A motor maker winds small brushless stators on single-head machines and can't keep up. It needs a stator needle winding machine that one operator can load, start and leave running while finished parts are taken away. The wire must stay threaded from one batch to the next, and the starts and ends of the phases must be easy to find afterwards.

The machine runs two shifts in an ordinary indoor workshop. Clipped wire ends fall everywhere and must not reach drives or electrics. Other stators and heavier wire will follow, so what touches the stator has to be exchangeable.

We expect to sell 30 machines a year, at a middle price. The builder is a small special-machine shop. It can't pay for moulds or casting patterns at this volume, but its fitters are used to setting and shimming by hand.

| Need | Target or limit |
|---|---|
| Output, 60 turns a tooth, loading included | at least 120 stators an hour |
| First stator | 54 mm outside, 30 mm bore, 50 mm stack, 60 mm over insulators; six slots with 3.2 mm mouths; key groove 3.2 x 1.2 mm |
| Wire | 0.6 mm at 14 N; drives able to take 1.2 mm at 55 N |
| Height of the stator at loading | 850 to 1100 mm |
| Overall, guard doors shut, controls in any position | 1700 wide, 1250 deep, 2150 mm high at most |
| Mass | 850 kg at most |
| Supply | 380 V three-phase with neutral, 16 A; air at 6 bar |
| Operator's safety | no reach to moving parts from the loading side; distances to ISO 13855 |
| Wire ends | none into drives or electrics |

---

**How many stators at once**

Sixty turns on six teeth make 360 turns. I expect about 300 turns a minute on this stack, an estimate that has to be tested, so winding takes 72 s. Two stations would give 100 stators an hour before anyone loads a part. Three must finish every 90 s, which leaves 18 s for loading, link wires and cutting. Four have 120 s and leave 48 s. I choose four.

Each station needs a nest, a wire gripper and a wire hook side by side, and these fit on a pitch of 235 mm. Four stations go into a cabinet 1250 wide. A fifth would bring the machine, with its control pendant, to about 1750 and over the limit.

**What moves**

A turn is a stroke down through one slot, a step of one tooth, a stroke up through the next slot and a step back. I let the needles stroke and the stators turn. The needle head then stays simple, and each spindle is a short shaft in two 6005 bearings.

The stator is 60 high. The nozzle's axis goes 4 beyond each end, so the working stroke is 68, with 3 clear under and over the 2 mm nozzle. The needles must also rise clear for loading, and the full travel is 154. A crank would fix the stroke and couldn't lift the head away. A ball screw of 5 mm lead would need 26,400 rpm at the 2.2 m/s I want. A toothed belt does both jobs. The 3 kW motor gives 19 N m on a pitch radius of 45.8 mm, or about 410 N. Four wires at 55 N take 220 N, and a head of about 10 kg takes another 100 N. Speeding it up takes more: 68 mm in 0.07 s asks for 56 m/s², about 560 N of the motor's 1050 N peak. Its mean load over a cycle, rotor included, must still be worked out against the 410 N.

That is why the head is aluminium. Its needle bar weighs about 2.2 kg; in steel it would be over 6 kg. Two buffers at each end, good for 28 J, take the head's 24 J (½ x 10 x 2.2²); the motor's rotor comes on top, and if its share is over 4 J they must be larger.

One 3 kW servo turns all four spindles through 5 mm toothed belts. Four servos would need four drives and electronic phasing. The price of the belts is that a spindle pulley of 36 teeth goes on in steps of 10 degrees. Each nest is therefore screwed down through slots that let it turn nearly 7 degrees either way, and the fitter sets it to the nozzle.

The nozzle has 0.6 mm on each side in the slot's mouth, so the needles' pitch matters. Each needle arm has a 12 mm tongue in a groove of the needle bar, and all four grooves are cut in one setting.

Sideways and depth moves are slow and must be stiff. There I do use 16 x 5 ball screws, with 400 W servos: 2π x 1.27 N m / 5 mm gives about 1600 N, some 1400 N after losses. Travel is 120 across and 70 in depth. The depth axis steps one wire diameter a turn.

**Holding a stator without tools**

A screw clamp would cost the operator time at every loading, so I use a collet. Three slit jaws in the nest carry an 8 degree cone, and a spring pushes a sleeve up behind them. The spring gives 336 N; 336 / tan(8° + 7° of friction) is about 1250 N of squeeze, which holds 125 N even on an oily stack, with a friction of only 0.1. A red lever with an eccentric draws the sleeve down 1.5 mm and stays open past centre. Scallops in the wire ring let thumb and two fingers reach the stack. Nest and sleeve are 42CrMo4, turned, nitrided and ground.

**Keeping the wire threaded**

Hooks on two common rods hold the link wire while the spindles index to the next tooth, and pins on each nest park the phase ends. At the end, a gripper rises at each station. Its sprung jaw meets the anvil after 12 mm of stroke and the blade reaches the anvil's edge after 14, so the wire is held 2 mm before it is cut. Ram, guide, jaw and blade are hardened and ground, because the shearing gap is only 0.06 mm.

**Base and table**

With no casting patterns, the base is welded from 60 x 60 x 4 tube, stress-relieved, and its eight pads are milled level in one setting. On them lies a steel bed 30 thick, about 225 kg. At 50 thick it would add about 150 kg and push the machine over 850 kg. Column, slides and station beam are milled plates, bolted and dowelled.

Welded and bolted work doesn't land a ball nut exactly on its screw. A 2 mm shim at each nut housing is ground to suit. The slide is then run to both ends with the screws eased, they are tightened there, and the housing is pinned.

Wire ends are the enemy of this layout, because the Y nut and the X motor's cables pass through the bed. The saddle has a tongue over one window and a lid over the other, both wiped by felt. Hoses and cables enter through pierced rubber or glands. Each spindle housing leaves a gap of 2 mm all round in the bed, with only the station beam over it, so a foam ring 3 thick is stuck in the bore and the housing squeezes it. The four M12 lifting threads would let wire ends through if they went right through the bed. They are blind, 21 deep, and the drill's point stops about 2 above the underside. A folded stainless cover makes the table and its apron.

**Guard and front opening**

The upper guard is 40 x 40 aluminium profile, sawn and drilled in jigs, with 5 mm polycarbonate panes. The sides have interlocked doors. A front door would be opened and shut every two minutes, so I use a light curtain with a resolution of 14 mm.

Curtain, relay, drive and braking ramp take 10 + 15 + 3 + 46 = 74 ms. At 2000 mm/s a hand travels 148 mm, and the beams stand 155 mm in front of the wire rings. The grippers, however, stand only about 66 mm behind the beams.

**Bought parts and assembly**

Motors, drives, rails, screws, bearings, belts, cylinders, valves, tensioners, carbide nozzles and safety devices are bought. Sheet parts are laser-cut and folded.

The frame comes first, then bed with its foam rings, cover and station beam. Spindles are built aside and dropped in. Cross slide and column follow, then the index and stroke drives, nests, hooks, grippers and head. Electrics, guard, tensioners, pendant and cabinet doors close the machine.

**Check against the brief**

- Output: to be tested. Winding alone allows 200 an hour, if 300 turns a minute hold.
- First stator: met on paper. The nest's bore is 54.1 and the nozzle clears the slot's mouth by 0.6 a side.
- Wire: met on paper. The drives are sized for 55 N a wire; the speed that heavy wire allows is to be tested. Nozzles, nests, hooks and tensioners for other work are change tooling.
- Loading height: met, the stator's top is at 995.
- Overall size: met as drawn, about 1520 wide and 1110 deep with the pendant at its worst positions, and 1935 high. If the pendant has to come forward with the curtain, the depth grows to at least 1192 (1110 + 82); whether it stays within 1250 must be checked once the air cylinders are timed.
- Mass: about 720 kg by estimate; to be weighed.
- Supply: air met on paper, as the cylinders are sized for 6 bar; current met on paper, and to be tested. At full rating the two 3 kW drives would take 9.1 A a phase, but winding can't use that. 300 turns a minute are ten strokes and ten steps a second; even with the motors' peaks of 1050 N on the belt and 48 N m on the spindles all the way, they take 10 x (1050 N x 0.068 m + 48 N m x 1.05 rad) = 1.2 kW, or 1.8 A a phase. The 230 V loads add about 4.3 A on one phase: 6.1 of the 16 A, which leaves room for losses and power factor.
- Safety: missed. The beams cover heights of about 960 to 1345 only, and one can reach round them to nests, hooks and stroke belt. The grippers are too near for the same distance rule. The wire rings have 7 mm in hand and the hook bars none, and stopping time must be measured at commissioning. Before release the curtain must move forward by at least 82 mm (148 - 66), and farther if the air cylinders, which are to be timed first, stop later than the axes. A deeper table in front of it must carry the start and emergency stop buttons, which would otherwise end up behind it, and fixed panes must close every way round it.
- Wire ends: met on paper for the drives and electrics under the bed, as foam fills the gaps round the spindle housings and the lifting threads are blind. The felts are wear parts. Missed above the bed: wire ends fall everywhere, and the stroke belt and the X screw have no cover. Both must get one before release; whether wire ends still reach them is then to be tested.
- Middle price: not costed; the parts list must be priced before release.
- Threaded wire: missed at an emergency stop or with power or air off, when the grippers vent and let go; each wire needs a clamp that holds without either. Phase ends: three pins a nest park them; to be tested.
- Two shifts: not shown. At some 350,000 strokes a day, the life of belts, energy chains and bearings has to be worked out.
- Clearing finished parts while it runs: not shown. They stand under the beams, so the deeper table must take them in front of the curtain.

I also accept that the nests are phased by hand. One point stays open: the slides are kept from crossing with the needles down by the controller alone, with no mechanical catch. The buyer must be asked whether that will do, or a switch at the head must hold both slides to the short laying feed until the needles are clear.

The changes called for under safety aren't in the model yet: it still has the light curtain too near the grippers and the shallower table with its buttons, and it lacks the fixed panes to close the ways round the curtain. The wire clamps and the covers for the stroke belt and the X screw aren't in it either.

design.py (build123d, millimetres) builds the pieces and their assembly, and ends with product, the parts list, where each made piece names the folder of its shop programs. Its other words: bodies: what moves as one, the first standing still; joins: how the copies of a body hold; joints: a tree, each at 0 in the pose drawn; stops: copies that meet at the end of a range; couples: gears, screws, belts and cables; followers: pushed along until they touch; springs: their two ends; cables: drawn only; order: each copy with the way it comes from, and how far; show: about six seconds of the product at work; bends: pressed aside as the other moves; yearly: how many are made in a year; spec: the ratings, loads, sizes and flows of such a product; drives: what moves each axis; tools: tool points with their payload; harnesses: wires and cables with their ends, holds and runs, cut to length; tolerances: datums, sizes and fits that matter, by piece. Part 1 of 9:

FILE: design.py
import math
from contextlib import contextmanager

from build123d import *


# Four-station needle winder for the inner teeth of BLDC stators.
# x = 0 is the middle of the cabinet, y = 0 its front face, z = 0 the floor.

UP, DOWN, RIGHT, LEFT, BACK, FRONT = (0, 0, 1), (0, 0, -1), (1, 0, 0), (-1, 0, 0), (0, 1, 0), (0, -1, 0)
ORIGIN, SIDES, CUT = (0, 0, 0), (-1, 1), Mode.SUBTRACT


def pair(half, middle=0):
    return (middle - half, middle + half)


def row(count, pitch, middle=0):
    return [middle + (k - (count - 1) / 2) * pitch for k in range(count)]


def grid(xs, ys, zs):
    many = lambda v: v if isinstance(v, (tuple, list)) else [v]
    return [(x, y, z) for x in many(xs) for y in many(ys) for z in many(zs)]


def moved(points, x=0, y=0, z=0):
    return [(p[0] + x, p[1] + y, p[2] + z) for p in points]


def polar(radius, angle, z=0):
    return (radius * math.cos(math.radians(angle)), radius * math.sin(math.radians(angle)), z)


def circle(diameter, count, z, start=45):
    return [polar(diameter / 2, start + 360 * k / count, z) for k in range(count)]


# ---------------------------------------------------------------- Sizes

# Metric screws
PITCH = {3: 0.5, 4: 0.7, 5: 0.8, 6: 1, 8: 1.25, 10: 1.5, 12: 1.75, 16: 2}
CORE = {3: 2.5, 4: 3.3, 5: 4.2, 6: 5, 8: 6.8, 10: 8.5, 12: 10.2, 16: 14}
CLEARANCE = {3: 3.4, 4: 4.5, 5: 5.5, 6: 6.6, 8: 9, 10: 11, 12: 13.5}
COUNTERBORE = {3: 6.5, 4: 8, 5: 10, 6: 11, 8: 15, 10: 18, 12: 20}
CAP_HEAD = {3: 5.5, 4: 7, 5: 8.5, 6: 10, 8: 13, 10: 16, 12: 18}
BUTTON_HEAD = {3: (5.7, 1.65), 4: (7.6, 2.2), 5: (9.5, 2.75), 6: (10.5, 3.3), 8: (14, 4.4)}
SOCKET = {3: 2.5, 4: 3, 5: 4, 6: 5, 8: 6, 10: 8, 12: 10}
WASHER = {8: (8.4, 16, 1.6), 12: (13, 24, 2.5)}

# Fits on the diameter, the angle of a drill's point, and the groove at a ground shoulder
PRESS, SLIP, RUN = 0.02, 0.02, 0.04
SOFT_PRESS = 0.3  # for moulded plastics and rubber
DRILL_POINT, RELIEF_W, RELIEF_T = 140, 1.5, 0.3
HARD_R = 0.5  # in the inside corners of hardened pieces

# Base frame
WIDTH, DEPTH = 1250, 800
TUBE, TUBE_WALL, TUBE_R = 60, 4, 6
SILL_Z, FRAME_TOP = 100, 745
LEG_X, LEG_YS = (WIDTH - TUBE) / 2, (TUBE / 2, DEPTH - TUBE / 2)
TUBE_ZS = (SILL_Z + TUBE / 2, FRAME_TOP - TUBE / 2)
OPENING_W, OPENING_D, OPENING_H = WIDTH - 2 * TUBE, DEPTH - 2 * TUBE, FRAME_TOP - SILL_Z - 2 * TUBE
OPENING_Z = (SILL_Z + FRAME_TOP) / 2
CROSS_X = 450
FOOT_PLATE, FOOT_PLATE_T, FOOT_D, FOOT_PAD_T = 75, 20, 90, 7
PAD_W, PAD_T = 56, 15
PAD_XS = (-LEG_X, -120, 120, LEG_X)
SHEET = 1.5

# Cabinet doors and panels
DOOR_GAP, DOOR_FOLD, DOOR_INSET = 3, 20, 12
DOOR_W, DOOR_H = (OPENING_W - 3 * DOOR_GAP) / 2, OPENING_H - 2 * DOOR_GAP
DOOR_PIVOT_X = OPENING_W / 2 - DOOR_GAP - DOOR_INSET
DOOR_SWING, DOOR_PIVOT_HOLE = 120.5, 9.2
LOCK_X, LOCK_RISE, LOCK_PEG = 60, 32, 52
MULLION_W, MULLION_T, MULLION_SCREW_XS, MULLION_SCREW_Y = 50, 3, pair(12), 38
DOOR_LIP, MULLION_SHIM = (14, 300), 2  # the lock door shuts on the plain door's lip; the shim is chosen to suit the welded opening
PIVOT_SHOULDERS, PIVOT_L = {"Pivot bush": DOOR_GAP, "Upper pivot bush": 1}, 7  # a door stands on its lower bush, with 2 of play under the upper one
RATING_PLATE, RATING_PLATE_AT = (76, 70, 0.5), (-50, 228)
PANEL_LAP, PANEL_SCREWS = 15, row(3, 290)  # side panels and what they carry
VENT, VENT_SCREWS = 125, pair(68)
FAN_AT, OUTLET_AT, ISOLATOR_AT, AIR_UNIT_AT = (240, -140), (-240, 165), (-70, 200), (-205, 20)
GLAND_AT, AIR_BULKHEAD_AT, SWITCH_GLAND_AT, SUPPLY_CLIP_AT = (-70, -190), (-50, 20), (-300, 51), (30, 20)
EARTH_COLLAR, BED_EARTH_AT, PANEL_EARTHS_AT, DOOR_EARTH_AT = 3, (500, 230), {"right": (-130, 80), "left": (-250, -90)}, (60, -215)
AIR_UNIT_SCREWS, AIR_INLET, AIR_OUTLET = pair(20), (-55, 0, 45), (35, 0, 45)
DEVICE_HOLE, SMALL_DEVICE_HOLE, SENSOR_HOLE = 22.5, 16.2, 12.5  # 22 hole and 16 hole for panel devices, and sensor bracket M12
DEVICE_NOTCH, DEVICE_KEY = (3.3, 24.3), (3, 12.7, 2.9)  # the keyway of IEC 60947-5-1, wide and across the hole; the key's width, reach and length
ISOLATOR_SCREWS, ISOLATOR_FLANGE_T = [(v, v, 0) for v in pair(34)], 3  # they hold switch and handle to the panel from inside
SEAL_W, SEAL_T, DOOR_SQUEEZE, PANEL_TAPE, PANEL_GAP = 8, 6, 2, 3.5, 2.5  # sponge rubber behind doors and panels
SHOULDER_D, SHOULDER_L, SHOULDER_THREAD = 8, PANEL_GAP + SHEET, 9  # the panel screws seat on the frame and so set the seal's squeeze
INTERLOCK_XS, INTERLOCK_RISE, INTERLOCK_ZS, MAGNET_T = pair(14), 190, (-25, 10), 6  # at the rear doors
LEG_TIE_Y, CROSS_TIE_YS, REAR_TIE_XS, HOOK_TIE_YS = 44, (330, 660), (-370, -90), pair(11, 100)

# Bed and table
BED_T, BED_INSET = 30, 3
BED_UNDER = FRAME_TOP + PAD_T
BED_TOP = BED_UNDER + BED_T
DECK = BED_TOP + SHEET
APRON, SKIRT = 165, 45
APRON_ARM_XS, APRON_ARM_SCREWS, APRON_ARM_T = (-560, -190, 190, 560), (15, 35), 3
DECK_WINDOW = (pair(509), (23, 720))
EYE_BOLTS = grid(pair(470), (300, 690), 0)
TABLE_STOP_AT, TABLE_START_AT = (-398, -62), (-440, -72)
BUTTON_COVER, BUTTON_COVER_X, BUTTON_COVER_TAB = (96, 100, 42), (TABLE_STOP_AT[0] + TABLE_START_AT[0]) / 2, 24
BUTTON_COVER_SCREWS = pair(BUTTON_COVER[0] / 2 + 14)
FOAM_RING = (15, 3)  # height and free thickness; a spindle housing squeezes it in the bed's bore
GAP_SEAL = (15, 20)  # between frame and bed, from pad to pad
GAP_SEALS = {"Outer gap seal": PAD_XS[1] - PAD_XS[0] - PAD_W, "Middle gap seal": PAD_XS[2] - PAD_XS[1] - PAD_W, "Side gap seal": LEG_YS[1] - LEG_YS[0] - PAD_W}
TRAY_PINS = [p for p in grid((-476, -400, 400, 476), (-130, -74), 0) if p[:2] != (-400, -74)]
DONE_STATOR_XS, DONE_STATOR_Y = (-213, -101, 139, 255), -25

# Stator in work
STATOR_D, STATOR_BORE, STATOR_YOKE_R, STACK, INSULATOR = 54, 30, 23.5, 50, 5
STATOR_TEETH, TOOTH_W, SLOT_MOUTH = 6, 6, 3.2

# Station beam
STATION_PITCH, STATION_Y = 235, 185
STATION_XS = row(4, STATION_PITCH)
BEAM_W, BEAM_YS, BEAM_T, RISER = 1020, (22, 262), 20, 40
BEAM_TOP = BED_TOP + RISER + BEAM_T
RISER_XS, RISER_SCREW_YS = (-488, -STATION_PITCH, 0, STATION_PITCH, 488), (42, 246)
FASCIA_SCREW_YS = (80, 220)
BEAM_DOWEL, BEAM_DOWEL_Y, BEAM_DOWEL_SUNK = (8, 70), 70, 4
BEAM_EYE_BOLTS = grid(pair(STATION_PITCH), sum(BEAM_YS) / 2, 0)

# Index spindles; heights are from the top of the station beam
HOUSING_D, HOUSING_FLANGE, HOUSING_FLANGE_T, HOUSING_CIRCLE = 62, 90, 8, 80
HOUSING_ZS, SPACER_TUBE = (-95, 32), (26, 30)
SPINDLE_BEARING, JOURNAL_GRIP, BEARING_FLOAT = (25, 47, 12), 0.01, 0.5  # 6005 in an H7 seat, on a k5 journal; the lower one stands off its shoulder
SPINDLE_HEAD_D, SPINDLE_HEAD_T, SPINDLE_SEAT_D, SPINDLE_END = 74, 17, 24, -158
NEST_Z, NEST_D, NEST_H, NEST_FLOOR, NEST_LEDGE, NEST_PILOT, NEST_CIRCLE = 50, 60, 95, 5, 40, 16, 38
NEST_KEY_Z, NEST_BORE, PIN_D = 80, STATOR_D + 0.1, 3
PILLAR_ANGLES, COLLET_ANGLES = row(3, 120, 210), row(3, 120, 150)
NEST_SCREWS, PHASE_SLOT = circle(NEST_CIRCLE, 3, 0, PILLAR_ANGLES[0]), 10  # the slots turn a nest by 7 degrees each way, and a belt tooth by 10
COLLET_W, COLLET_SLIT, COLLET_ROOT, COLLET_ZS, COLLET_R, COLLET_CONE = 18, 3, 20, (63, 73), 31, 8
PILLAR_R, PILLAR_CUTTER, PILLAR_ARC = 30.3, 10, 73  # the cone is milled off between the jaws
SCALLOP_W, SCALLOP_R = COLLET_W + 2 * COLLET_SLIT, 44  # room for fingers over each jaw
UNDERCUT_W, UNDERCUT_R = 3.5, 0.6  # where the grinding wheel runs out at the nest's ledge
KEY_PIN_HOLE = PIN_D + 0.1  # pins in nest and ram are set with retaining compound after nitriding
SPRING_SEAT_Z, CLAMP_SPRING = 38, (6.5, 78, 2, 50.5)  # wire, outside, active coils, free length: 336 N shut, 373 N open
SPRING_SPIGOT, NEST_SCREW_L = (64, 5), 20  # the screws reach their threads while a nest rests on its slack spring: they lead it down onto its pilot and let it up
PILOT_H = NEST_FLOOR + 1  # pilot, floor and screw heads stay under needle and nozzle when the head runs into its lower buffers
RING_D, RING_T, RING_PIN_CIRCLE, RING_PIN_L, RING_PIN_RISE = 100, 10, 80, 20, 12
SLEEVE_Z, SLEEVE_D, SLEEVE_H, SLEEVE_FLANGE, SLEEVE_FLANGE_T = 75, 70, 47, 84, 6
SKIRT_D, SKIRT_L, SLEEVE_OVERRUN = 64, 23, 1  # the skirt makes the sleeve's guide 60 long; on an empty nest a step stops the sleeve
CAM_AZIMUTH, CAM_Z, CAM_D, CAM_THROW, CAM_REST, CAM_SHAFT_D = 210, 88, 13, 2, 60, 8  # at rest it clears the sleeve of an empty nest too
CAM_POST_R, CAM_POST_T, CAM_POST_W, CAM_POST_FOOT_T = 45, 12, 22, 8
CAM_W, CAM_FLOAT, CAM_BUSH_D = 8.4, 0.1, 10
CAM_POST_SCREWS = grid(pair(5.5), -CAM_Z, 20)
LEVER_T, LEVER_REACH, LEVER_DROP, LEVER_SWING, LEVER_STOP_R = 8, 60, 26, 125, 10
LEVER_HUB_D, SLEEVE_TRAVEL, GRIP_TOP, GRIP_L, GRIP_WALL = 30, 1.5, -31, 44, 2
LEVER_SENSOR_THREAD, LEVER_SENSOR_ZS = (12, 1), (-30, 12)  # set 3 under the steel tip of each shut lever
STOP_PIN_D, CAM_FLAT = 6, 3.5

# Index drive under the bed
INDEX_TEETH, INDEX_MOTOR_TEETH, INDEX_BELT_W, INDEX_PULLEY_W, INDEX_PULLEY_Z, INDEX_FLANGE = 36, 30, 20, 49, 701, (62, 1.5)
INDEX_BELT_ZS = pair(12, INDEX_PULLEY_Z + (INDEX_PULLEY_W - INDEX_BELT_W) / 2)
INDEX_SPAN = 205
INDEX_MOTOR_Y = STATION_Y + math.sqrt(INDEX_SPAN**2 - (STATION_PITCH / 2) ** 2)
INDEX_PLATE_Z, INDEX_PLATE_T, INDEX_PILLARS = INDEX_PULLEY_Z - 14, 12, (pair(120), pair(55))
INDEX_BELT_T, TOOTH_DEPTH = 1.7, {5: 2.1, 8: 3.4}
TAKE_UP_D, TAKE_UP_DIP, TAKE_UP_T, TAKE_UP_SCREWS = 32, 24, 8, (pair(12), 78)
SPINDLE_KEY, SPINDLE_KEY_Z, SPINDLE_THREAD_TOP = (8, 7, 28), -124, INDEX_PULLEY_Z - BEAM_TOP + 2

# Servo motors: flange, hole circle, screw, spigot, spigot height, shaft, shaft length, flange thickness, length
SERVO_60 = (60, 70, 5, 50, 3, 14, 30, 7, 100)
SERVO_130 = (130, 145, 8, 110, 6, 22, 55, 14, 215)
SERVO_180 = (180, 200, 12, 114.3, 3.2, 35, 79, 18, 240)

# Wire hooks on two rods; at both ends of the stroke, bars, yoke and tie leave a finger 25 or more to supports and cam posts (ISO 13854)
ROD_D, ROD_YS, ROD_Z, ROD_XS = 12, pair(45), 28, (-578.5, 498)
SUPPORT_X, SUPPORT_T, SUPPORT_W, SUPPORT_H, SUPPORT_SCREWS, ROD_BUSH_D = 488, 16, 124, 53, pair(27), 16
SUPPORT_XS = (-SUPPORT_X, -35, SUPPORT_X)  # the middle one stands behind the second gripper
END_SUPPORT_XS, END_SUPPORT_H = (-580, -536), 46
END_SOLE_X, END_SOLE_T, END_SOLE_SUNK = -440, 12, 6.5
HOOK_BAR_X, HOOK_BAR_T, HOOK_T, HOOK_SCREW_ZS, HOOK_STROKE = -111, 12, 5, (20, 28), 25
HOOK_TIP, HOOK_BARB, HOOK_WEB, HOOK_CLEAR = 68, (3, 3.5), 6, 3
YOKE_X, TIE_X, TIE_GAP, ROD_BAR_ZS = 423, -483, 2, (-11, 13)
HOOK_CYLINDER = (45, 40 + HOOK_STROKE, 34, 12)  # side, length, screw square, rod

# Wire grippers with cutters; x and y are from the lift cylinder's axis
GRIPPER_X, GRIPPER_Y, GRIPPER_Z = 72, 62.5, 138
LIFT_BODY, LIFT_Z, LIFT_PLATE_Z, LIFT_STROKE = (54, 21, 93), 3, 108, 30
LIFT_RODS, LIFT_SCREW_ZS, LIFT_PORT_ZS, LIFT_PLATE_SCREWS = pair(12), (25, 65), (18, 82), pair(20)
GRIPPER_FOOT_T, GRIPPER_FOOT_SCREWS = 10, (pair(15), 36)
CUT_CYLINDER, CUT_STROKE = (45, 38, 34, 12), 15
GRIPPER_WALL = (25.5, 37.5)
REED_SWITCH = (4, 4, 22)  # one in each groove of a cylinder
GUIDE_XS, GUIDE_ZS, GUIDE_L, ANVIL_Y = (-20, 14), (-14, 6), 90, 78
RAM_XS, RAM_H, RAM_YS = (-13, 7), 12, (4, 57)
GUIDE_SCREWS, GUIDE_COVER_T = ((-16.5, 10.5), (8, 34)), 2
BLADE_T, BLADE_BEVEL, BLADE_YS, BLADE_SCREW_YS = 4, 40, (28, 64), (36, 50)
RAM_PLAY, SHEAR_GAP, WIRE_GAP, BLADE_SCREW_SUNK = 0.02, 0.06, 14, 0.2
BLADE_X, BLADE_SINK_D = RAM_XS[0] + RAM_PLAY + BLADE_T, 2.24 * 3 + 2 * BLADE_SCREW_SUNK
SEAT_GROOVE_D, SEAT_GROOVE_T = 3, 1.5  # clears the blade's heel
SEAT_GROOVE_AT = (BLADE_X + SEAT_GROOVE_T - SEAT_GROOVE_D / 2, BLADE_YS[0] + SEAT_GROOVE_D / 2)
JAW_YS, JAW_D, JAW_PLAY, JAW_HEAD, ROD_THREAD = (42, 66), 9, 0.1, 3, 8
JAW_FACE, JAW_NECK, JAW_PIN = (11.6, 4), (5, 8), (PIN_D, 10)  # diameter and length of each
JAW_PIN_AT = ((JAW_NECK[0] + JAW_PIN[0]) / 2 + 0.2, JAW_YS[0] + JAW_HEAD + JAW_PIN[0] / 2)
JAW_SPRING = (1.6, 8.5, 12.5, 35.5)  # 90 N at rest and 148 N on the wire, at 530 and 870 MPa

# Air to the grippers, and the ways through the bed
AIR_BAR_XS, AIR_BAR_Y, AIR_BAR_T, AIR_BAR_H = (-325, 450), 310, 20, 44
GALLERY_ZS, GALLERY_PORT_XS = row(4, 10, AIR_BAR_H / 2), (45, 57, 69, 81)
HOSE_SLOT, HOSE_SLOT_AT, HOSE_D = (24, 92), (-42, 18), 4
GROMMET, GROMMET_T, GROMMET_HOLES = (30, 98), 5, [(4, -32, 0), (-7, 8, 0), (-1, 34, 0), (6, 20, 0)]
REED_HOLES, TIE_MOUNT_H = [(-6, -37, 0), (2, -41, 0)], 4.5
ELBOW_RISE, ELBOW_REACH, HOSE_FITTING_L = 9, 18, 16
BUSH_D, BUSHES_AT, LOOM_AT = 40, [(-540, 85, 0), (540, 85, 0), (540, AIR_BAR_Y, 0)], (-320, 662, 0)
BUSH_SKIN, HOOK_HOSE_XS, FEED_HOSE_XS, BUSH_LOOM_Y = 3, pair(6), row(4, 7), -10
BUSH_HOLES = {"Cable bush": [(7.8, 0, 0)], "Hook hose bush": [(9.4, 0, BUSH_LOOM_Y), *[(HOSE_D, x, 0) for x in HOOK_HOSE_XS]],
              "Feed hose bush": [(5.2, 0, BUSH_LOOM_Y), *[(HOSE_D, x, 0) for x in FEED_HOSE_XS]]}  # diameter, x and y
CLIP_BORES, LOOM_CLIP_Z, LOOM_CLIP_TAB, UPRIGHT_CLIP_ZS = {"Loom clip": 16, "Small loom clip": 13}, 90, 18, row(4, -40, -70)

# Profile rails, size 20, with square blocks
RAIL_W, RAIL_H, RAIL_PITCH, RAIL_SEAT = 20, 17.5, 60, 9
BLOCK_W, BLOCK_L, BLOCK_H, BLOCK_ACROSS, BLOCK_ALONG = 44, 77.5, 30, 32, 36
BLOCK_PORT, BLOCK_NIPPLE_Z = 34, 24
DATUM_H, DATUM_PIN, DATUM_PINS_ALONG = 3, (6, 12), pair(150)

# Cross slide
HEAD_X, PARK_X, PARK_Y = 80, 55, 45
X_RANGE, Y_RANGE, Z_RANGE, Z_CLEAR = (-85, 35), (-55, 15), (-64, 90), 40
STAGE_X, STAGE_Y, SLIDE_T = HEAD_X + sum(X_RANGE) / 2, 533, 20
Y_RAIL_XS, Y_RAIL_L, Y_RAIL_Y, Y_BLOCK_YS = pair(150), 310, STAGE_Y + sum(Y_RANGE) / 2, pair(63)
X_RAIL_YS, X_RAIL_L, X_BLOCK_XS = Y_BLOCK_YS, 400, pair(80)
SADDLE_TOP = BED_TOP + BLOCK_H + SLIDE_T
TABLE_TOP = SADDLE_TOP + BLOCK_H + SLIDE_T
SADDLE_D, SLIDE_BUFFER, SLIDE_STOP = 210, (40, 12, 16), (54, 26, 60)  # a buffer's diameter, height and stud; a stop's width, depth and height
SLIDE_STOP_SCREWS, SLIDE_STOP_SUNK = grid(pair(15), -SLIDE_BUFFER[1] - SLIDE_STOP[1] / 2, 0), 11
Y_STOP_X, X_STOP_Y = 157, 75
Y_DATUM_PINS = moved(grid(Y_RAIL_XS[0] - (RAIL_W + DATUM_PIN[0]) / 2, DATUM_PINS_ALONG, 0), STAGE_X, Y_RAIL_Y)
X_DATUM_PINS = grid(DATUM_PINS_ALONG, X_RAIL_YS[0] - (RAIL_W + DATUM_PIN[0]) / 2, 0)

# Ball screws 16 x 5 with FK 12 supports; lengths run from the screw's shoulder toward the motor
SCREW_D, SCREW_LEAD, NUT_D, NUT_FLANGE_T, NUT_CIRCLE, NUT_HOUSING = 16, 5, 28, 10, 38, (52, 40)
FK_D, FK_FLANGE_T, FK_L, FK_CIRCLE = 36, 10, 27, 44
COUPLING_ZS, MOTOR_FACE = (38, 73), 88
BRACKET_FOOT_T, BRACKET_SCREWS = 12, (pair(38), (22, 76))
TAIL_BEARING, TAIL_T, TAIL_SCREWS, TAIL_CLIP = (10, 26, 8), 20, pair(35), (9.6, 13.2, 1)
X_SCREW_L, X_SHOULDER, X_AXIS_H = 430, -160, 80
Y_SCREW_L, Y_SHOULDER, Y_AXIS_H, Y_SCREW_X, Y_NUT_Y = 136, 518, 32, 75, 483
X_NUT_SCREWS, Y_NUT_SCREWS, Y_NUT_DOWELS = (pair(13), pair(40)), (pair(16), (16, 34)), (6, 34)
NUT_SHIM_T, NUT_DOWEL_IN, EAR_EDGE, EAR_R = 2, 10, 8, 8.5  # each shim is ground to suit, until the nut lies level with its screw
SERVICE_X, KEY_WAY_D = -PARK_X, 10  # there a key reaches the Y nut housing's screws through the cross table
Y_NUT_NECK, Y_NUT_FOOT, WIPER_W, TONGUE_W = 24, 42, 8, 84  # the saddle and its lid slide on felt round the bed's two windows
LID_T, LID_RISE, LID_L, LID_REACH, LID_SCREWS = 4, 8, 186, 122, pair(70)

# Column and stroke drive
COLUMN_W, COLUMN_TOP, CHEEK_T, COLUMN_YS = 284, 1335, 16, (395, 625)
COLUMN_H = COLUMN_TOP - TABLE_TOP
CHEEK_X, CHEEK_FOOT_YS, CHEEK_SCREW_ZS = (COLUMN_W - CHEEK_T) / 2, (18, 75, 205), row(4, 120, COLUMN_H / 2)
RAIL_BAR, RAIL_BAR_SCREW_ZS = (30, 32), (183, 303)
DOWEL, CHEEK_DOWEL_ZS = (6, 24), pair(150, COLUMN_H / 2)
WALL_Y, WALL_T = COLUMN_YS[0] + RAIL_BAR[1], 20
BAR_Z, Z_BLOCK_ZS = 1050, (30, 110)
Z_RAIL_XS, Z_RAIL_L, Z_RAIL_Z = pair(110), 340, BAR_Z + (sum(Z_BLOCK_ZS) + sum(Z_RANGE)) / 2
STROKE_TEETH, STROKE_FLANGE, STROKE_PULLEY_W, STROKE_BELT_W, STROKE_BELT_T = 36, 98, 38, 30, 2.4
STROKE_R = (8 * STROKE_TEETH / math.pi - 1.37) / 2
STROKE_MOTOR_Z, STROKE_SPAN, STROKE_GAP = 1245, 300, 16
IDLER_Z, IDLER_BEARING, IDLER_SEAT = STROKE_MOTOR_Z - STROKE_SPAN, (20, 42, 12), 23  # 6004
JACK_RISE, JACK_T, JACK_SCREWS = 38, 14, pair(14)

# Head; heights are from the underside of the needle bar
BAR_L, BAR_H, BAR_T, BAR_POCKET_T, BAR_GROOVE_T = 780, 74, 16, 9, 3
HEAD_W, HEAD_H, HEAD_T, HEAD_WAIST = 316, 147, 15, 137
HEAD_Y = COLUMN_YS[0] - BLOCK_H - HEAD_T
STROKE_BUFFER, STOP_BLOCK, STOP_REACH = (20, 25, 12), (25, 23, 52), 41  # the head plate meets the buffers 14 before the blocks reach the rails' ends
Z_STOPS = moved(grid((STOP_BLOCK[0] - RAIL_W) / 2, pair((HEAD_H + Z_RANGE[1] - Z_RANGE[0] + STOP_BLOCK[1]) / 2 + STROKE_BUFFER[1]), RAIL_BAR[1]),
                y=BAR_Z - TABLE_TOP + (HEAD_H + sum(Z_RANGE)) / 2)
BAR_Y = HEAD_Y - BAR_T
BAR_SCREW_XS, BAR_SCREW_ZS = (-75, -12, 12, 75), (17, 57)
ARM_SCREW_XS, ARM_FOOT_T, ARM_ZS = pair(16), 8, (42, 58)
BAR_DOWELS, ARM_TONGUE, TONGUE_PLAY = grid(pair(84), BAR_H / 2, 0), (12, 2.5), 0.06  # the tongues set the needles' pitch
ARM_SKEW, ARM_REACH = HEAD_X - PARK_X, BAR_Y - STATION_Y - PARK_Y
NEEDLE_D, NEEDLE_L, NOZZLE_RISE, NEEDLE_GROOVE, GROOVE_W = 12, 126, 6, 4, 3  # the groove's floor bends to the axis on its own distance from it
NOZZLE_D, NOZZLE_SEAT, NOZZLE_L, NOZZLE_BORE, NOZZLE_SCREW_Y = 3, 3.05, 25, 0.8, -3  # stock carbide nozzle
BEND_Z = NOZZLE_RISE + NOZZLE_BORE / 2 + NEEDLE_GROOVE
THREADING_MOUTH = (5, 2)  # across and deep: it leads the wire's end into the bend
WIRE_GUIDE_T, WIRE_GUIDE_SCREWS, EYELET_XS, EYELET_D = 6, (14, 26), (0, 55, 80, 105), 5
CLAMP_Z, CLAMP_L, CLAMP_W, CLAMP_T, CLAMP_PLATE_T = 30, 60, 54, 18, 6
CLAMP_X = STROKE_R + STROKE_BELT_T
CLAMP_FIXINGS, CLAMP_SCREWS = pair(12), ((5.5, 48.5), pair(20))
CHAIN_X, CHAIN_W, CHAIN_T, CHAIN_R, CHAIN_Z, CHAIN_LEGS = 194, 37, 20, 48, 1245, (108, 150)
CHAIN_ARM_Z, CHAIN_ARM_X, CHAIN_ARM_SCREWS, CHAIN_ARM_T = 101, 148, pair(8), 4
CHAIN_END_T, CHAIN_SLIT, CHAIN_EYE_Z, CHAIN_OUTLET_Y, CHAIN_OUTLET_Z = 4, 9, 8, -15, -22.5  # the grease hose leaves on R20
CHAIN_Y = HEAD_Y + CHAIN_END_T + 0.5 + CHAIN_T / 2 + CHAIN_R
ANCHOR_Y, ANCHOR_Z, ANCHOR_T, ANCHOR_SCREWS = CHAIN_Y + CHAIN_R + CHAIN_T / 2, CHAIN_Z - CHAIN_LEGS[1] - 12, 3, pair(10)
ANCHOR_H, ANCHOR_STUD_DROP, HEAD_EARTH_AT = 110, 46, (146, 124, 0)
GREASE_PORT_ZS, GREASE_HOSE_D = (Z_BLOCK_ZS[0] + BLOCK_PORT, Z_BLOCK_ZS[1] - BLOCK_PORT), 5
GREASE_PORTS, GREASE_GALLERY_ZS, GREASE_OUTLET_XS = grid(Z_RAIL_XS, GREASE_PORT_ZS, -HEAD_T), [z + 1 for z in GREASE_PORT_ZS], (5, 15)
DISTRIBUTOR, DISTRIBUTOR_Z = (44, 36, 20), BAR_H + 0.5
DISTRIBUTOR_SCREWS, GREASE_INLET = grid(pair(16), DISTRIBUTOR_Z + 20, 0), (-DISTRIBUTOR[0] / 2 - ELBOW_REACH, DISTRIBUTOR_Z + 9, 10)
GREASE_OUTLETS = grid(pair(GREASE_OUTLET_XS[0]), DISTRIBUTOR_Z + 28, 0) + grid(pair(GREASE_OUTLET_XS[1]), GREASE_GALLERY_ZS[1] + 1, 0)

# Guard of 40 x 40 profile, slot I8
PROFILE, SLOT_W, SLOT_LIP, SLOT_FLOOR, PROFILE_CORE = 40, 8.2, 4.5, 12.25, 6.8
HALF = PROFILE / 2
ROOF = 1740
POST_X, POST_YS, POST_L = WIDTH / 2 - HALF, (HALF, DEPTH - HALF), ROOF - DECK
SPAN_X, SPAN_Y = WIDTH - 2 * PROFILE, DEPTH - 2 * PROFILE
LOW_RAIL_Z, TOP_RAIL_Z = DECK + HALF, ROOF - HALF
MID_RAIL_Z = (LOW_RAIL_Z + TOP_RAIL_Z) / 2
SIDE_SILL_SCREWS, REAR_SILL_SCREWS, SILL_SUNK = pair(280), (-520, -175, 175, 520), 24
HANGER_X, HANGER_Y, SHELF_TOP = 462, 360, 1415
HANGER_L = ROOF - PROFILE - SHELF_TOP
PANE_T, PANE_BITE, GASKET_BITE, GASKET_SHOW = 5, 9, 12, 8  # a pane can grow by 3 at each edge, into the hollow heel of its gasket
REAR_OPENING = (SPAN_X, MID_RAIL_Z - LOW_RAIL_Z - PROFILE)
LEAF_W, LEAF_H = SPAN_Y / 2 - 2 * DOOR_GAP, POST_L - 2 * PROFILE - 2 * DOOR_GAP
LEAF_OPENING = (LEAF_W - 2 * PROFILE, LEAF_H - 2 * PROFILE)
HINGE_ZS, HINGE_RISE, HINGE_REACH, LEAF_SWING = pair(300), 9, HALF + DOOR_GAP / 2, 100
HANDLE_SCREWS, FITTING_T, SWITCH_X = pair(50), 6, 235
GUSSET, GUSSET_HOLE = 45, 28
ROOF_SCREWS, ROOF_SCREW_L, ROOF_WASHER = grid((-500, 0, 500), pair(DEPTH / 2 - HALF), 0), 16, (18, 1.6)
CURTAIN, CURTAIN_X, CURTAIN_Z, CURTAIN_SCREWS = (36, 34, 410), 566, 1153, pair(178)
LIGHT_X, LIGHT_L = 52, 770
SLOT_LANE, ROOF_LANE_Z, POST_WAY_Z, POST_WAY_D = 12, TOP_RAIL_Z - 30, 1470, 12  # ways for the wiring
SLOT_COVERS, SLOT_BARB = {"Post slot cover": 400, "Beam slot cover": 820, "Short slot cover": 100}, 0.4  # they shut the looms in
KEY_HOLE_D = 7
TOWER_X, TOWER_Y, TOWER_D, TOWER_CIRCLE = -587, -30, 52, 54
TOWER_BASE_H, TOWER_TIER, BRACKET_T = 58, 44, 3
TOWER_SCREWS = [(-POST_X, ROOF - 62), (-562, TOP_RAIL_Z)]

# Tensioners
TENSIONER_X, TENSIONER_W, TENSIONER_STUB = -51, 48, 16
TENSIONER_FOOT, TENSIONER_FOOT_SCREWS = (75, 40, 16), pair(27)
ARM_PIVOT, ARM_TIP, BRAKE_WHEEL_AT = (-30, 150), (-160, 182), (5, 100)
WIRE_D, WIRE_X, WIRE_INLET_Z = 0.6, TENSIONER_W / 2 + 6, 1475

# Pendant
PENDANT, PENDANT_T, PENDANT_Z, PENDANT_TURN = (260, 265, 76), 2, 1512.5, 22
PENDANT_REACH, PENDANT_INSET, PENDANT_ARM_W, FRICTION_T, PENDANT_PIVOT_HOLE = 50, 17, 36, 1.6, 8.2
PENDANT_SWING = (PENDANT_TURN - 90, PENDANT_TURN + 20)
PENDANT_STOPS = grid(PENDANT_INSET - 8 - PENDANT[0] / 2, pair(PENDANT[1] / 2), (PENDANT_ARM_W + CAP_HEAD[4] - PENDANT[2]) / 2)
PENDANT_ARM_SCREWS, PENDANT_COVER_SCREWS, PENDANT_COVER_INSET = (25, 55), pair(90), 11
SCREEN, SCREEN_CUTOUT, SCREEN_RISE = (200, 146), (192, 138), 42
BUTTON_XS, BUTTON_YS = row(5, 48), (-58, -105)
PENDANT_WAY, PENDANT_EARTH_AT, LEG_EARTH_Z = (12, -26), (-115, 0), 330

# Electrics; x and height are from the middle of the mounting plate
PLATE, PLATE_Y, PLATE_SCREW_ZS, PLATE_FLANGE = (960, 480, 3), 251, (-222, 40, 222), (850, 30)
LARGE_DRIVE, SMALL_DRIVE, RESISTOR, FILTER = (90, 205, 185), (45, 165, 150), (50, 200, 30), (60, 125, 70)
WALL_UNITS = {"Servo drive 3 kW": (LARGE_DRIVE, [(-375, 115), (-260, 115)]), "Servo drive 400 W": (SMALL_DRIVE, [(-165, 115), (-100, 115)]),
              "Braking resistor": (RESISTOR, [(-20, 135)]), "Mains filter": (FILTER, [(60, -122)])}
DIN_L, DIN_SCREWS, DIN_RAILS_AT = 390, pair(180), [(235, 115), (-230, -122)]
DUCT, DUCT_SCREWS, DUCT_ZS, DUCT_BARB = (860, 40, 80), pair(350), (-30, -215), 0.5
DUCT_SLOT, DUCT_PITCH, POWER_LANE, SIGNAL_LANE = 14, 20, 22, 46  # mains wires lie deep in the ducts, 24 V wires in front of them
DUCT_WALL, DIVIDER_ZS = 1.5, (34, 35.5)  # a divider parts the two lanes
BOARD, BOARD_AT, BOARD_SCREWS, STANDOFF = (220, 100, 1.6), (220, -122), (row(3, 105), pair(45)), 10
EARTH_BAR_AT, EARTH_BAR_SCREWS, EARTH_BAR_FOOT, EARTH_WAYS = (381, -115), pair(46), 3, row(11, 7)
VALVES_AT, VALVE_SCREWS, VALVE_XS = (270, 30), pair(92), row(4, 40)
VALVE_PORTS, VALVE_INLET, VALVE_SOCKET = grid(VALVE_XS[1:], pair(10), 62), (-84, 0, 16), (-76, -40, 16)
CONTROLLER_HEADER, CONTROLLER_BUS = (53, -15, 85), (-60, 45, 50)
ISOLATOR_TERMINALS = grid(pair(27), row(5, 12), -40)
GUARD_SCREW_YS = (90, 220)
TIE_BAR, TIE_BAR_SCREWS, TIE_PITCH, TIE_FIELD = (24, 2, 176), grid(pair(6), 14, 0), 12, 132
FRONT_BARS_AT, REAR_BAR_AT, TIE_LANES = ((-422, -75), (-265, -75)), (390, 50), row(6, TIE_PITCH, TIE_FIELD)
FILTER_CORE, FILTER_POLE, FILTER_NOSE = (54, FILTER[1] - 24, 20), (4, FILTER[1] - 26, 4), 14

# Interface board: its inputs and outputs, and each plug's place and nets
BUTTON_NETS = ["auto", "home", "cut", "jog plus", "slow", "start", "halt", "reset", "jog minus"]
REED_NETS = ["lifts down", "lifts up", "cutters out", "cutters back", "hooks back", "hooks out"]
VALVE_NETS, LAMP_NETS = [f"{move} valve" for move in REED_NETS], ["green lamp", "amber lamp", "red lamp"]
INPUT_NETS, OUTPUT_NETS = [*BUTTON_NETS, *REED_NETS, "table start", "wire whole", "pressure", "clamps shut", "clear 1", "run 1"], [*VALVE_NETS, *LAMP_NETS, "light"]
BOARD_R, PLUG_ROW, RIBBON_X = 2, 35, -18
BOARD_PLUGS = {
    "supply": (-100, PLUG_ROW, ["+24V", "0V"]),
    "relays": (-71, PLUG_ROW, ["stop 1 out", "stop 1 back", "stop 2 out", "stop 2 back", "guard 1", "guard 2", "reset", "clear 1", "run 1", "run 2"]),
    "valves": (34, PLUG_ROW, ["valve 24V", *VALVE_NETS, "dump valve", "bleed valve", "0V"]),
    "pressure": (60, PLUG_ROW, ["sense 24V", "pressure"]),
    "reeds": (86, PLUG_ROW, ["sense 24V", *REED_NETS, "sense 24V", "clamps shut", "0V"]),
    "fan": (-102, -PLUG_ROW, ["load 24V", "0V"]),
    "sender": (-84, -PLUG_ROW, ["sense 24V", "0V"]),
    "apron": (-62, -PLUG_ROW, ["sense 24V", "table start", "stop 1 out", "stop 1 link", "stop 2 out", "stop 2 link"]),
    "roof": (-25, -PLUG_ROW, ["load 24V", *LAMP_NETS, "light", "sense 24V", "wire whole", "curtain 1", "guard 1", "curtain 2", "guard 2"]),
    "receiver": (15, -PLUG_ROW, ["sense 24V", "curtain 1", "0V", "curtain 2"]),
    "panel": (37, -PLUG_ROW, ["sense 24V", "0V", "RS485 A", "RS485 B"]),
    "buttons": (77, -PLUG_ROW, ["sense 24V", *BUTTON_NETS, "stop 1 link", "stop 1 back", "stop 2 link", "stop 2 back"]),
}
BOARD_REFS = {name: f"J{k}" for k, name in enumerate([*BOARD_PLUGS, "ribbon"], 1)}


# ---------------------------------------------------------------- Features


def at(point, way=UP, across=None):
    """A place whose z points along way; on an upright face its y points up."""
    across = across or (RIGHT if abs(way[2]) > 0.9 else Vector(UP).cross(Vector(way)))
    return Plane(point, across, way).location


def outline(corners, plane=Plane.XY):
    """A sketch through corners (u, v) or (u, v, radius)."""
    with BuildSketch(plane) as sketch:
        Polygon(*[c[:2] for c in corners], align=None)
        for u, v, radius in (c for c in corners if len(c) == 3 and c[2]):
            fillet(sketch.vertices().sort_by_distance((u, v, 0))[0], radius)
    return sketch.sketch


def rectangle(us, vs, radius=0):
    return [(us[0], vs[0], radius), (us[1], vs[0], radius), (us[1], vs[1], radius), (us[0], vs[1], radius)]


def octagon(us, vs, cut):
    (u0, u1), (v0, v1) = us, vs
    return [(u0 + cut, v0), (u1 - cut, v0), (u1, v0 + cut), (u1, v1 - cut), (u1 - cut, v1), (u0 + cut, v1), (u0, v1 - cut), (u0, v0 + cut)]


def hexagon(flats):
    return [p[:2] for p in circle(flats / math.cos(math.pi / 6), 6, 0, 0)]


def mirrored(half):
    """A whole outline from its right half."""
    return half + [(-c[0], *c[1:]) for c in reversed(half)]


def prism(corners, axis, span, mode=Mode.ADD):
    """Extrudes an outline along X (corners are y, z), Y (x, z) or Z (x, y)."""
    plane, way = {"X": (Plane.YZ.offset(span[0]), RIGHT), "Y": (Plane.XZ.offset(-span[0]), BACK), "Z": (Plane.XY.offset(span[0]), UP)}[axis]
    extrude(outline(corners, plane), span[1] - span[0], dir=way, mode=mode)


def block(xs, ys, zs, mode=Mode.ADD, radius=0):
    prism(rectangle(xs, ys, radius), "Z", zs, mode)


def blocks(size, middles, mode=Mode.ADD):
    with Locations(*middles):
        Box(*size, mode=mode)


def turned(profile, mode=Mode.ADD, place=Location()):
    """Revolves corners (radius, z) about the z of place."""
    revolve(place * outline(profile, Plane.XZ), Axis.Z.located(place), mode=mode)


def rounds(diameter, points, way, length, mode=Mode.ADD):
    with Locations(*[at(p, way) for p in points]):
        Cylinder(diameter / 2, length, align=(Align.CENTER, Align.CENTER, Align.MIN), mode=mode)


def disc(diameter, zs, mode=Mode.ADD):
    rounds(diameter, [(0, 0, zs[0])], UP, zs[1] - zs[0], mode)


def drill(diameter, points, way, depth):
    rounds(diameter, points, way, depth, CUT)


def clear(size, points, way, depth, sunk=0):
    """Clearance holes for a screw size, counterbored where sunk is given."""
    drill(CLEARANCE[size], points, way, depth)
    if sunk:
        drill(COUNTERBORE[size], points, way, sunk)


def blind_hole(diameter, points, way, depth, angle=DRILL_POINT):
    """Holes that end in the drill's point; depth is that of the full diameter."""
    drill(diameter, points, way, depth)
    with Locations(*[at(p, way) * Pos(0, 0, depth) for p in points]):
        Cone(diameter / 2, 0, diameter / 2 / math.tan(math.radians(angle / 2)), align=(Align.CENTER, Align.CENTER, Align.MIN), mode=CUT)


def tap(size, points, way, depth, blind=True):
    """Tapped holes; a blind one is drilled three pitches deeper."""
    drill(size, points, way, depth)
    if blind:
        blind_hole(CORE[size], points, way, depth + 3 * PITCH[size])


def dowel_holes(size, points, way, depth):
    """Blind holes, reamed to grip a pin that goes in by depth."""
    blind_hole(size - PRESS, points, way, depth + 2)


def centre_hole(z, way):
    """Corners of the 60 degree centre in a shaft's end, from the axis outward."""
    return [(0, z + way * 2 * math.tan(math.radians(60))), (2, z)]


def relief(radius, z, way):
    """Corners of the groove between a journal and its shoulder at z, which lies toward way."""
    return [(radius, z - way * RELIEF_W), (radius - RELIEF_T, z - way * RELIEF_W), (radius - RELIEF_T, z)]


def grip_ring(diameter, z):
    """Corners, from below, of the ring that holds a plastic bush in its hole."""
    return [(diameter / 2, z - 1), ((diameter + SOFT_PRESS) / 2, z), (diameter / 2, z + 1)]


def slots(width, length, points, way, depth, angle=0):
    for point in points:
        with BuildSketch(Plane(at(point, way))) as sketch:
            SlotOverall(length, width, rotation=angle)
        extrude(sketch.sketch, depth, mode=CUT)


def device_holes(points, depth):
    """22 holes, cut downward, with the notch at +y that keeps a device from turning."""
    drill(DEVICE_HOLE, points, DOWN, depth)
    for x, y, z in points:
        block(pair(DEVICE_NOTCH[0] / 2, x), (y, y + DEVICE_NOTCH[1] - DEVICE_HOLE / 2), (z - depth, z), CUT, 0.3)


def folded(path, thickness, axis, span):
    """Sheet with square bends of one thickness inside radius; the metal lies left of the path."""
    ways = [(Vector(b) - Vector(a)).normalized() for a, b in zip(path, path[1:])]
    near, far = [], []
    for point, before, after in zip(path, [ways[0], *ways], [*ways, ways[-1]]):
        turn = round(before.cross(after).Z)
        other = Vector(point) + Vector(UP).cross(before + after if turn else before) * thickness
        near.append((*point, thickness * {1: 2, -1: 1, 0: 0}[turn]))
        far.append((other.X, other.Y, thickness * {1: 1, -1: 2, 0: 0}[turn]))
    prism(near + far[::-1], axis, span)


def tray(xs, ys, fold, thickness):
    """Sheet with its outer face on z = 0 and four edges folded down."""
    relief = 2 * thickness
    for (a, b), axis, (c, d) in ((xs, "Y", ys), (ys, "X", xs)):
        folded([(b, -fold), (b, 0), (a, 0), (a, -fold)], thickness, axis, (c + relief, d - relief))


def ring(bore, outside, width):
    with BuildPart() as piece:
        turned(rectangle((bore / 2, outside / 2), (0, width)))
    return piece.part


def coil_spring(spring, fitted):
    wire, outside = spring[:2]
    return ring(outside - 2 * wire, outside, fitted)


def grease_nipple(point, way):
    turned([(0, -2), (3.5, -2), (3.5, 4), (2.2, 5), (2.2, 7), (3.25, 8.5), (2.2, 11), (0, 11)], place=at(point, way))


def rail_holes(length):
    return row(int((length - 20) // RAIL_PITCH) + 1, RAIL_PITCH)


def spread(middles, span):
    """A pair of holes about each middle."""
    return [v for middle in middles for v in pair(span / 2, middle)]


# ---------------------------------------------------------------- Standard parts


def shank(size, length, top=0):
    tip = min(0.12 * size, 0.6)
    return [(0, -length), (size / 2 - tip, -length), (size / 2, tip - length), (size / 2, top)]


def make_cap_screw(size, length):
    radius, edge = CAP_HEAD[size] / 2, size / 10
    with BuildPart() as piece:
        turned([*shank(size, length), (radius, 0), (radius, size - edge), (radius - edge, size), (0, size)])
        prism(hexagon(SOCKET[size]), "Z", (0.45 * size, size), CUT)
    return piece.part


def make_button_screw(size, length):
    across, high = BUTTON_HEAD[size]
    with BuildPart() as piece:
        turned([*shank(size, length), (across / 2, 0), (across / 2, 0.15 * high), (0.42 * across, 0.55 * high), (0.25 * across, high), (0, high)])
        prism(hexagon(0.8 * SOCKET[size]), "Z", (0.4 * high, high), CUT)
    return piece.part


def make_roof_screw():
    with BuildPart() as piece:
        add(make_button_screw(6, ROOF_SCREW_L))
        disc(ROOF_WASHER[0], (-ROOF_WASHER[1], 0))
    return piece.part


def make_countersunk_screw(size, length):
    with BuildPart() as piece:
        turned([*shank(size, length, -0.62 * size), (1.12 * size, 0), (0, 0)])
        prism(hexagon(0.8 * SOCKET[size]), "Z", (-0.44 * size, 0), CUT)
    return piece.part


def make_panel_screw():  # DIN 923 M6
    with BuildPart() as piece:
        turned([*shank(6, SHOULDER_L + SHOULDER_THREAD, -SHOULDER_L), (SHOULDER_D / 2, -SHOULDER_L), (SHOULDER_D / 2, 0), (6.5, 0), (6.5, 3.1, 0.5), (0, 3.1)])
        block(pair(7), pair(0.8), (1.5, 3.1), CUT)
    return piece.part


def make_set_screw(size, length):
    with BuildPart() as piece:
        turned([*shank(size, length), (0, 0)])
        prism(hexagon(size / 2), "Z", (-size / 2, 0), CUT)
    return piece.part


def make_dowel(size, length):
    radius, edge = size / 2, size / 10
    with BuildPart() as piece:
        turned([(0, 0), (radius - edge, 0), (radius, edge), (radius, length - edge), (radius - edge, length), (0, length)])
    return piece.part


def make_nut(size, flats, high):
    with BuildPart() as piece:
        prism(hexagon(flats), "Z", (0, high))
        turned([(size / 2, 0), (flats / 2, 0), (0.6 * flats, 0.13 * high), (0.6 * flats, 0.87 * high), (flats / 2, high), (size / 2, high)], Mode.INTERSECT)
    return piece.part


def race(bore, outside):
    return bore + 0.32 * (outside - bore)


def make_inner_ring(bore, outside, width):
    radius, edge = bore / 2, width / 24
    with BuildPart() as piece:
        turned([(radius + edge, 0), (race(bore, outside) / 2, 0), (race(bore, outside) / 2, width), (radius + edge, width), (radius, width - edge), (radius, edge)])
    return piece.part


def make_outer_ring(bore, outside, width):
    radius, edge, inside = outside / 2, width / 24, race(bore, outside) / 2 + 0.1
    with BuildPart() as piece:
        turned([(inside, 0), (radius - edge, 0), (radius, edge), (radius, width - edge), (radius - edge, width), (inside, width)])
    return piece.part


def make_circlip():  # DIN 471
    groove, outside, thick = TAIL_CLIP
    with BuildPart() as piece:
        disc(outside, (0, thick))
        rounds(3.2, grid(pair(2.2), 5.4, 0), UP, thick)
        disc(groove, (0, thick), CUT)
        block(pair(0.6), (0, outside), (0, thick), CUT)
        drill(1.2, grid(pair(2.3), 5.6, 0), UP, thick)
    return piece.part


def make_remote_nipple():
    """A grease nipple on a blind M5 stud; the hose's screwed end leaves along +x."""
    with BuildPart() as piece:
        turned([*shank(5, 4), (5, 0), (5, 15, 1), (0, 15)])
        rounds(8.5, [(0, 0, CHAIN_T / 2)], RIGHT, ELBOW_REACH)
        grease_nipple((0, 0, 15), UP)
        drill(GREASE_HOSE_D, [(ELBOW_REACH, 0, CHAIN_T / 2)], LEFT, 12)
        drill(2, [(6, 0, CHAIN_T / 2)], LEFT, 6)
        disc(2.5, (8, 26), CUT)
    return piece.part


def make_grease_distributor():
    """Its pistons give each of four outlets the same dose in turn; the outlets seal on the head plate with O-rings"""
    (wide, high, deep), (tip, y, z) = DISTRIBUTOR, GREASE_INLET
    with BuildPart() as piece:
        block(pair(wide / 2), (DISTRIBUTOR_Z, DISTRIBUTOR_Z + high), (0, deep), radius=1)
        prism([(y + u, z + v) for u, v in hexagon(10)], "X", (tip, -wide / 2))
        drill(GREASE_HOSE_D, [GREASE_INLET], RIGHT, 12)
        drill(2, [GREASE_INLET], RIGHT, -tip)
        drill(2, GREASE_OUTLETS, UP, z / 2)
        clear(4, moved(DISTRIBUTOR_SCREWS, z=deep), DOWN, deep, 4)
    return piece.part


def make_slot_nut():
    """Slot nut I8 with M6; z = 0 is the profile's face and x runs along the slot."""
    with BuildPart() as piece:
        prism(mirrored([(5, -10), (6.8, -8), (6.8, -SLOT_LIP), (3.9, -SLOT_LIP), (3.9, -2), ]), "X", pair(10))
        disc(6, (-10, 0), CUT)
    return piece.part


def make_elbow():
    """Push-in 4 elbow with speed control on an M5 port; the tube leaves along +x."""
    with BuildPart() as piece:
        turned([*shank(5, 4), (4.5, 0), (4.5, 14), (2, 14), (2, 17), (3.5, 17), (3.5, 21), (0, 21)])
        rounds(8.5, [(0, 0, ELBOW_RISE)], RIGHT, ELBOW_REACH)
        drill(4, [(ELBOW_REACH, 0, ELBOW_RISE)], LEFT, 14)
        drill(2, [(4, 0, ELBOW_RISE)], LEFT, 4)
        disc(2.5, (-4, 11), CUT)
    return piece.part


def make_hose_fitting():  # M5 male with a push-in 4
    with BuildPart() as piece:
        turned([*shank(5, 4), (4, 0), (4, HOSE_FITTING_L), (0, HOSE_FITTING_L)])
        prism(hexagon(8.2), "Z", (0, 7))
        disc(2.5, (-4, 2), CUT)
        disc(4, (2, HOSE_FITTING_L), CUT)
    return piece.part


def make_cable_bush(holes):  # its skin closes round the lines, so that no wire ends fall into the cabinet
    bore = BUSH_D / 2 - 2
    with BuildPart() as piece:
        turned([(0, 0), (bore, 0), (bore, -20), (BUSH_D / 2, -20), *grip_ring(BUSH_D, -12), (BUSH_D / 2, 0), (BUSH_D / 2 + 3, 0), (BUSH_D / 2 + 3, BUSH_SKIN, 1.5), (0, BUSH_SKIN)])
        for across, x, y in holes:
            drill(across, [(x, y, 0)], UP, BUSH_SKIN)
    return piece.part

def make_loom_clip(bore):
    """A P-clip; its screw stands on the origin and the loom runs along x."""
    axis = (-6, LOOM_CLIP_TAB, bore / 2 + 1)
    with BuildPart() as piece:
        block(pair(6), (-6, LOOM_CLIP_TAB), (0, 2))
        rounds(bore + 1.8, [axis], RIGHT, 12)
        drill(bore, [axis], RIGHT, 12)
        clear(4, [ORIGIN], UP, 2)
    return piece.part


# ---------------------------------------------------------------- Base frame and cabinet


def square_tube(axis, span):
    prism(rectangle(pair(TUBE / 2), pair(TUBE / 2), TUBE_R), axis, span)
    prism(rectangle(pair(TUBE / 2 - TUBE_WALL), pair(TUBE / 2 - TUBE_WALL), TUBE_R - TUBE_WALL), axis, span, CUT)


def make_leg():
    with BuildPart() as piece:
        square_tube("Z", (0, FRAME_TOP - SILL_Z))
    return piece.part


def make_long_tube():
    with BuildPart() as piece:
        square_tube("X", pair(OPENING_W / 2))
        tap(6, grid(pair(DOOR_PIVOT_X), (DOOR_FOLD - TUBE) / 2, TUBE / 2) + grid(MULLION_SCREW_XS, MULLION_SCREW_Y - TUBE / 2, TUBE / 2), DOWN, TUBE_WALL, False)
    return piece.part


def make_side_tube():
    with BuildPart() as piece:
        square_tube("X", pair(OPENING_D / 2))
        tap(6, grid(PANEL_SCREWS, -TUBE / 2, TUBE / 2 - PANEL_LAP), BACK, TUBE_WALL, False)
    return piece.part


def make_cross_tube():
    with BuildPart() as piece:
        square_tube("Y", pair(OPENING_D / 2))
        tap(6, moved(grid(0, GUARD_SCREW_YS, -TUBE / 2), y=-DEPTH / 2), UP, TUBE_WALL, False)
    return piece.part


def make_foot_plate():
    span = (-TUBE / 2, FOOT_PLATE - TUBE / 2)
    with BuildPart() as piece:
        block(span, span, (-FOOT_PLATE_T, 0), radius=TUBE_R)
        tap(16, [ORIGIN], DOWN, FOOT_PLATE_T, False)
    return piece.part


def make_bed_pad():  # milled level after welding
    with BuildPart() as piece:
        block(pair(PAD_W / 2), pair(PAD_W / 2), (0, PAD_T), radius=4)
        tap(10, [ORIGIN], UP, PAD_T, False)
    return piece.part


def make_plate_upright():
    with BuildPart() as piece:
        block(pair(20), pair(OPENING_H / 2), (-8, 0))
        tap(6, grid(0, PLATE_SCREW_ZS, 0), DOWN, 8, False)
        tap(4, grid(0, UPRIGHT_CLIP_ZS, 0), DOWN, 8, False)
    return piece.part


def make_floor_pan():
    x, y, notch = WIDTH / 2 - 15, DEPTH / 2 - 15, FOOT_PLATE - 10
    with BuildPart() as piece:
        prism(mirrored([(x - notch, -y), (x - notch, notch - y, 3), (x, notch - y), (x, y - notch), (x - notch, y - notch, 3), (x - notch, y)]), "Z", (-SHEET, 0))
    return piece.part


def make_belt_guard():  # parts the electrics from the index belts
    with BuildPart() as piece:
        block(pair(CROSS_X + TUBE / 2), (TUBE + 2, PLATE_Y), (-SHEET, 0), radius=3)
        clear(6, grid(pair(CROSS_X), GUARD_SCREW_YS, 0), DOWN, SHEET)
    return piece.part


def make_levelling_foot():
    radius = FOOT_D / 2 - 2
    with BuildPart() as piece:
        turned([(0, FOOT_PAD_T), (radius, FOOT_PAD_T), (radius, 16, 6), (16, 31, 6), (8, 31), (8, 125), (0, 125)])
        prism(hexagon(19), "Z", (31, 43))
    return piece.part


def make_foot_pad():
    with BuildPart() as piece:
        turned([(0, 0), (FOOT_D / 2, 0, 1), (FOOT_D / 2, FOOT_PAD_T, 1), (0, FOOT_PAD_T)])
    return piece.part


def cabinet_door(side):
    """A door tray with its pivots on x = 0; side is the side of the opening that it hangs on."""
    tray(sorted((side * DOOR_INSET, side * (DOOR_INSET - DOOR_W))), pair(DOOR_H / 2), DOOR_FOLD, SHEET)
    drill(DOOR_PIVOT_HOLE, [(0, -DOOR_H / 2, -DOOR_FOLD / 2)], BACK, DOOR_H)


def make_plain_door():
    edge = DOOR_W - DOOR_INSET
    with BuildPart() as piece:
        cabinet_door(-1)
        block(pair(SHEET, edge), pair(DOOR_LIP[1] / 2 + 2), (-DOOR_FOLD, 3 * SHEET - DOOR_FOLD), CUT)
        folded([(edge - SHEET, -DOOR_FOLD / 2), (edge - SHEET, -DOOR_FOLD), (edge + DOOR_LIP[0], -DOOR_FOLD)], SHEET, "Y", pair(DOOR_LIP[1] / 2))
    return piece.part
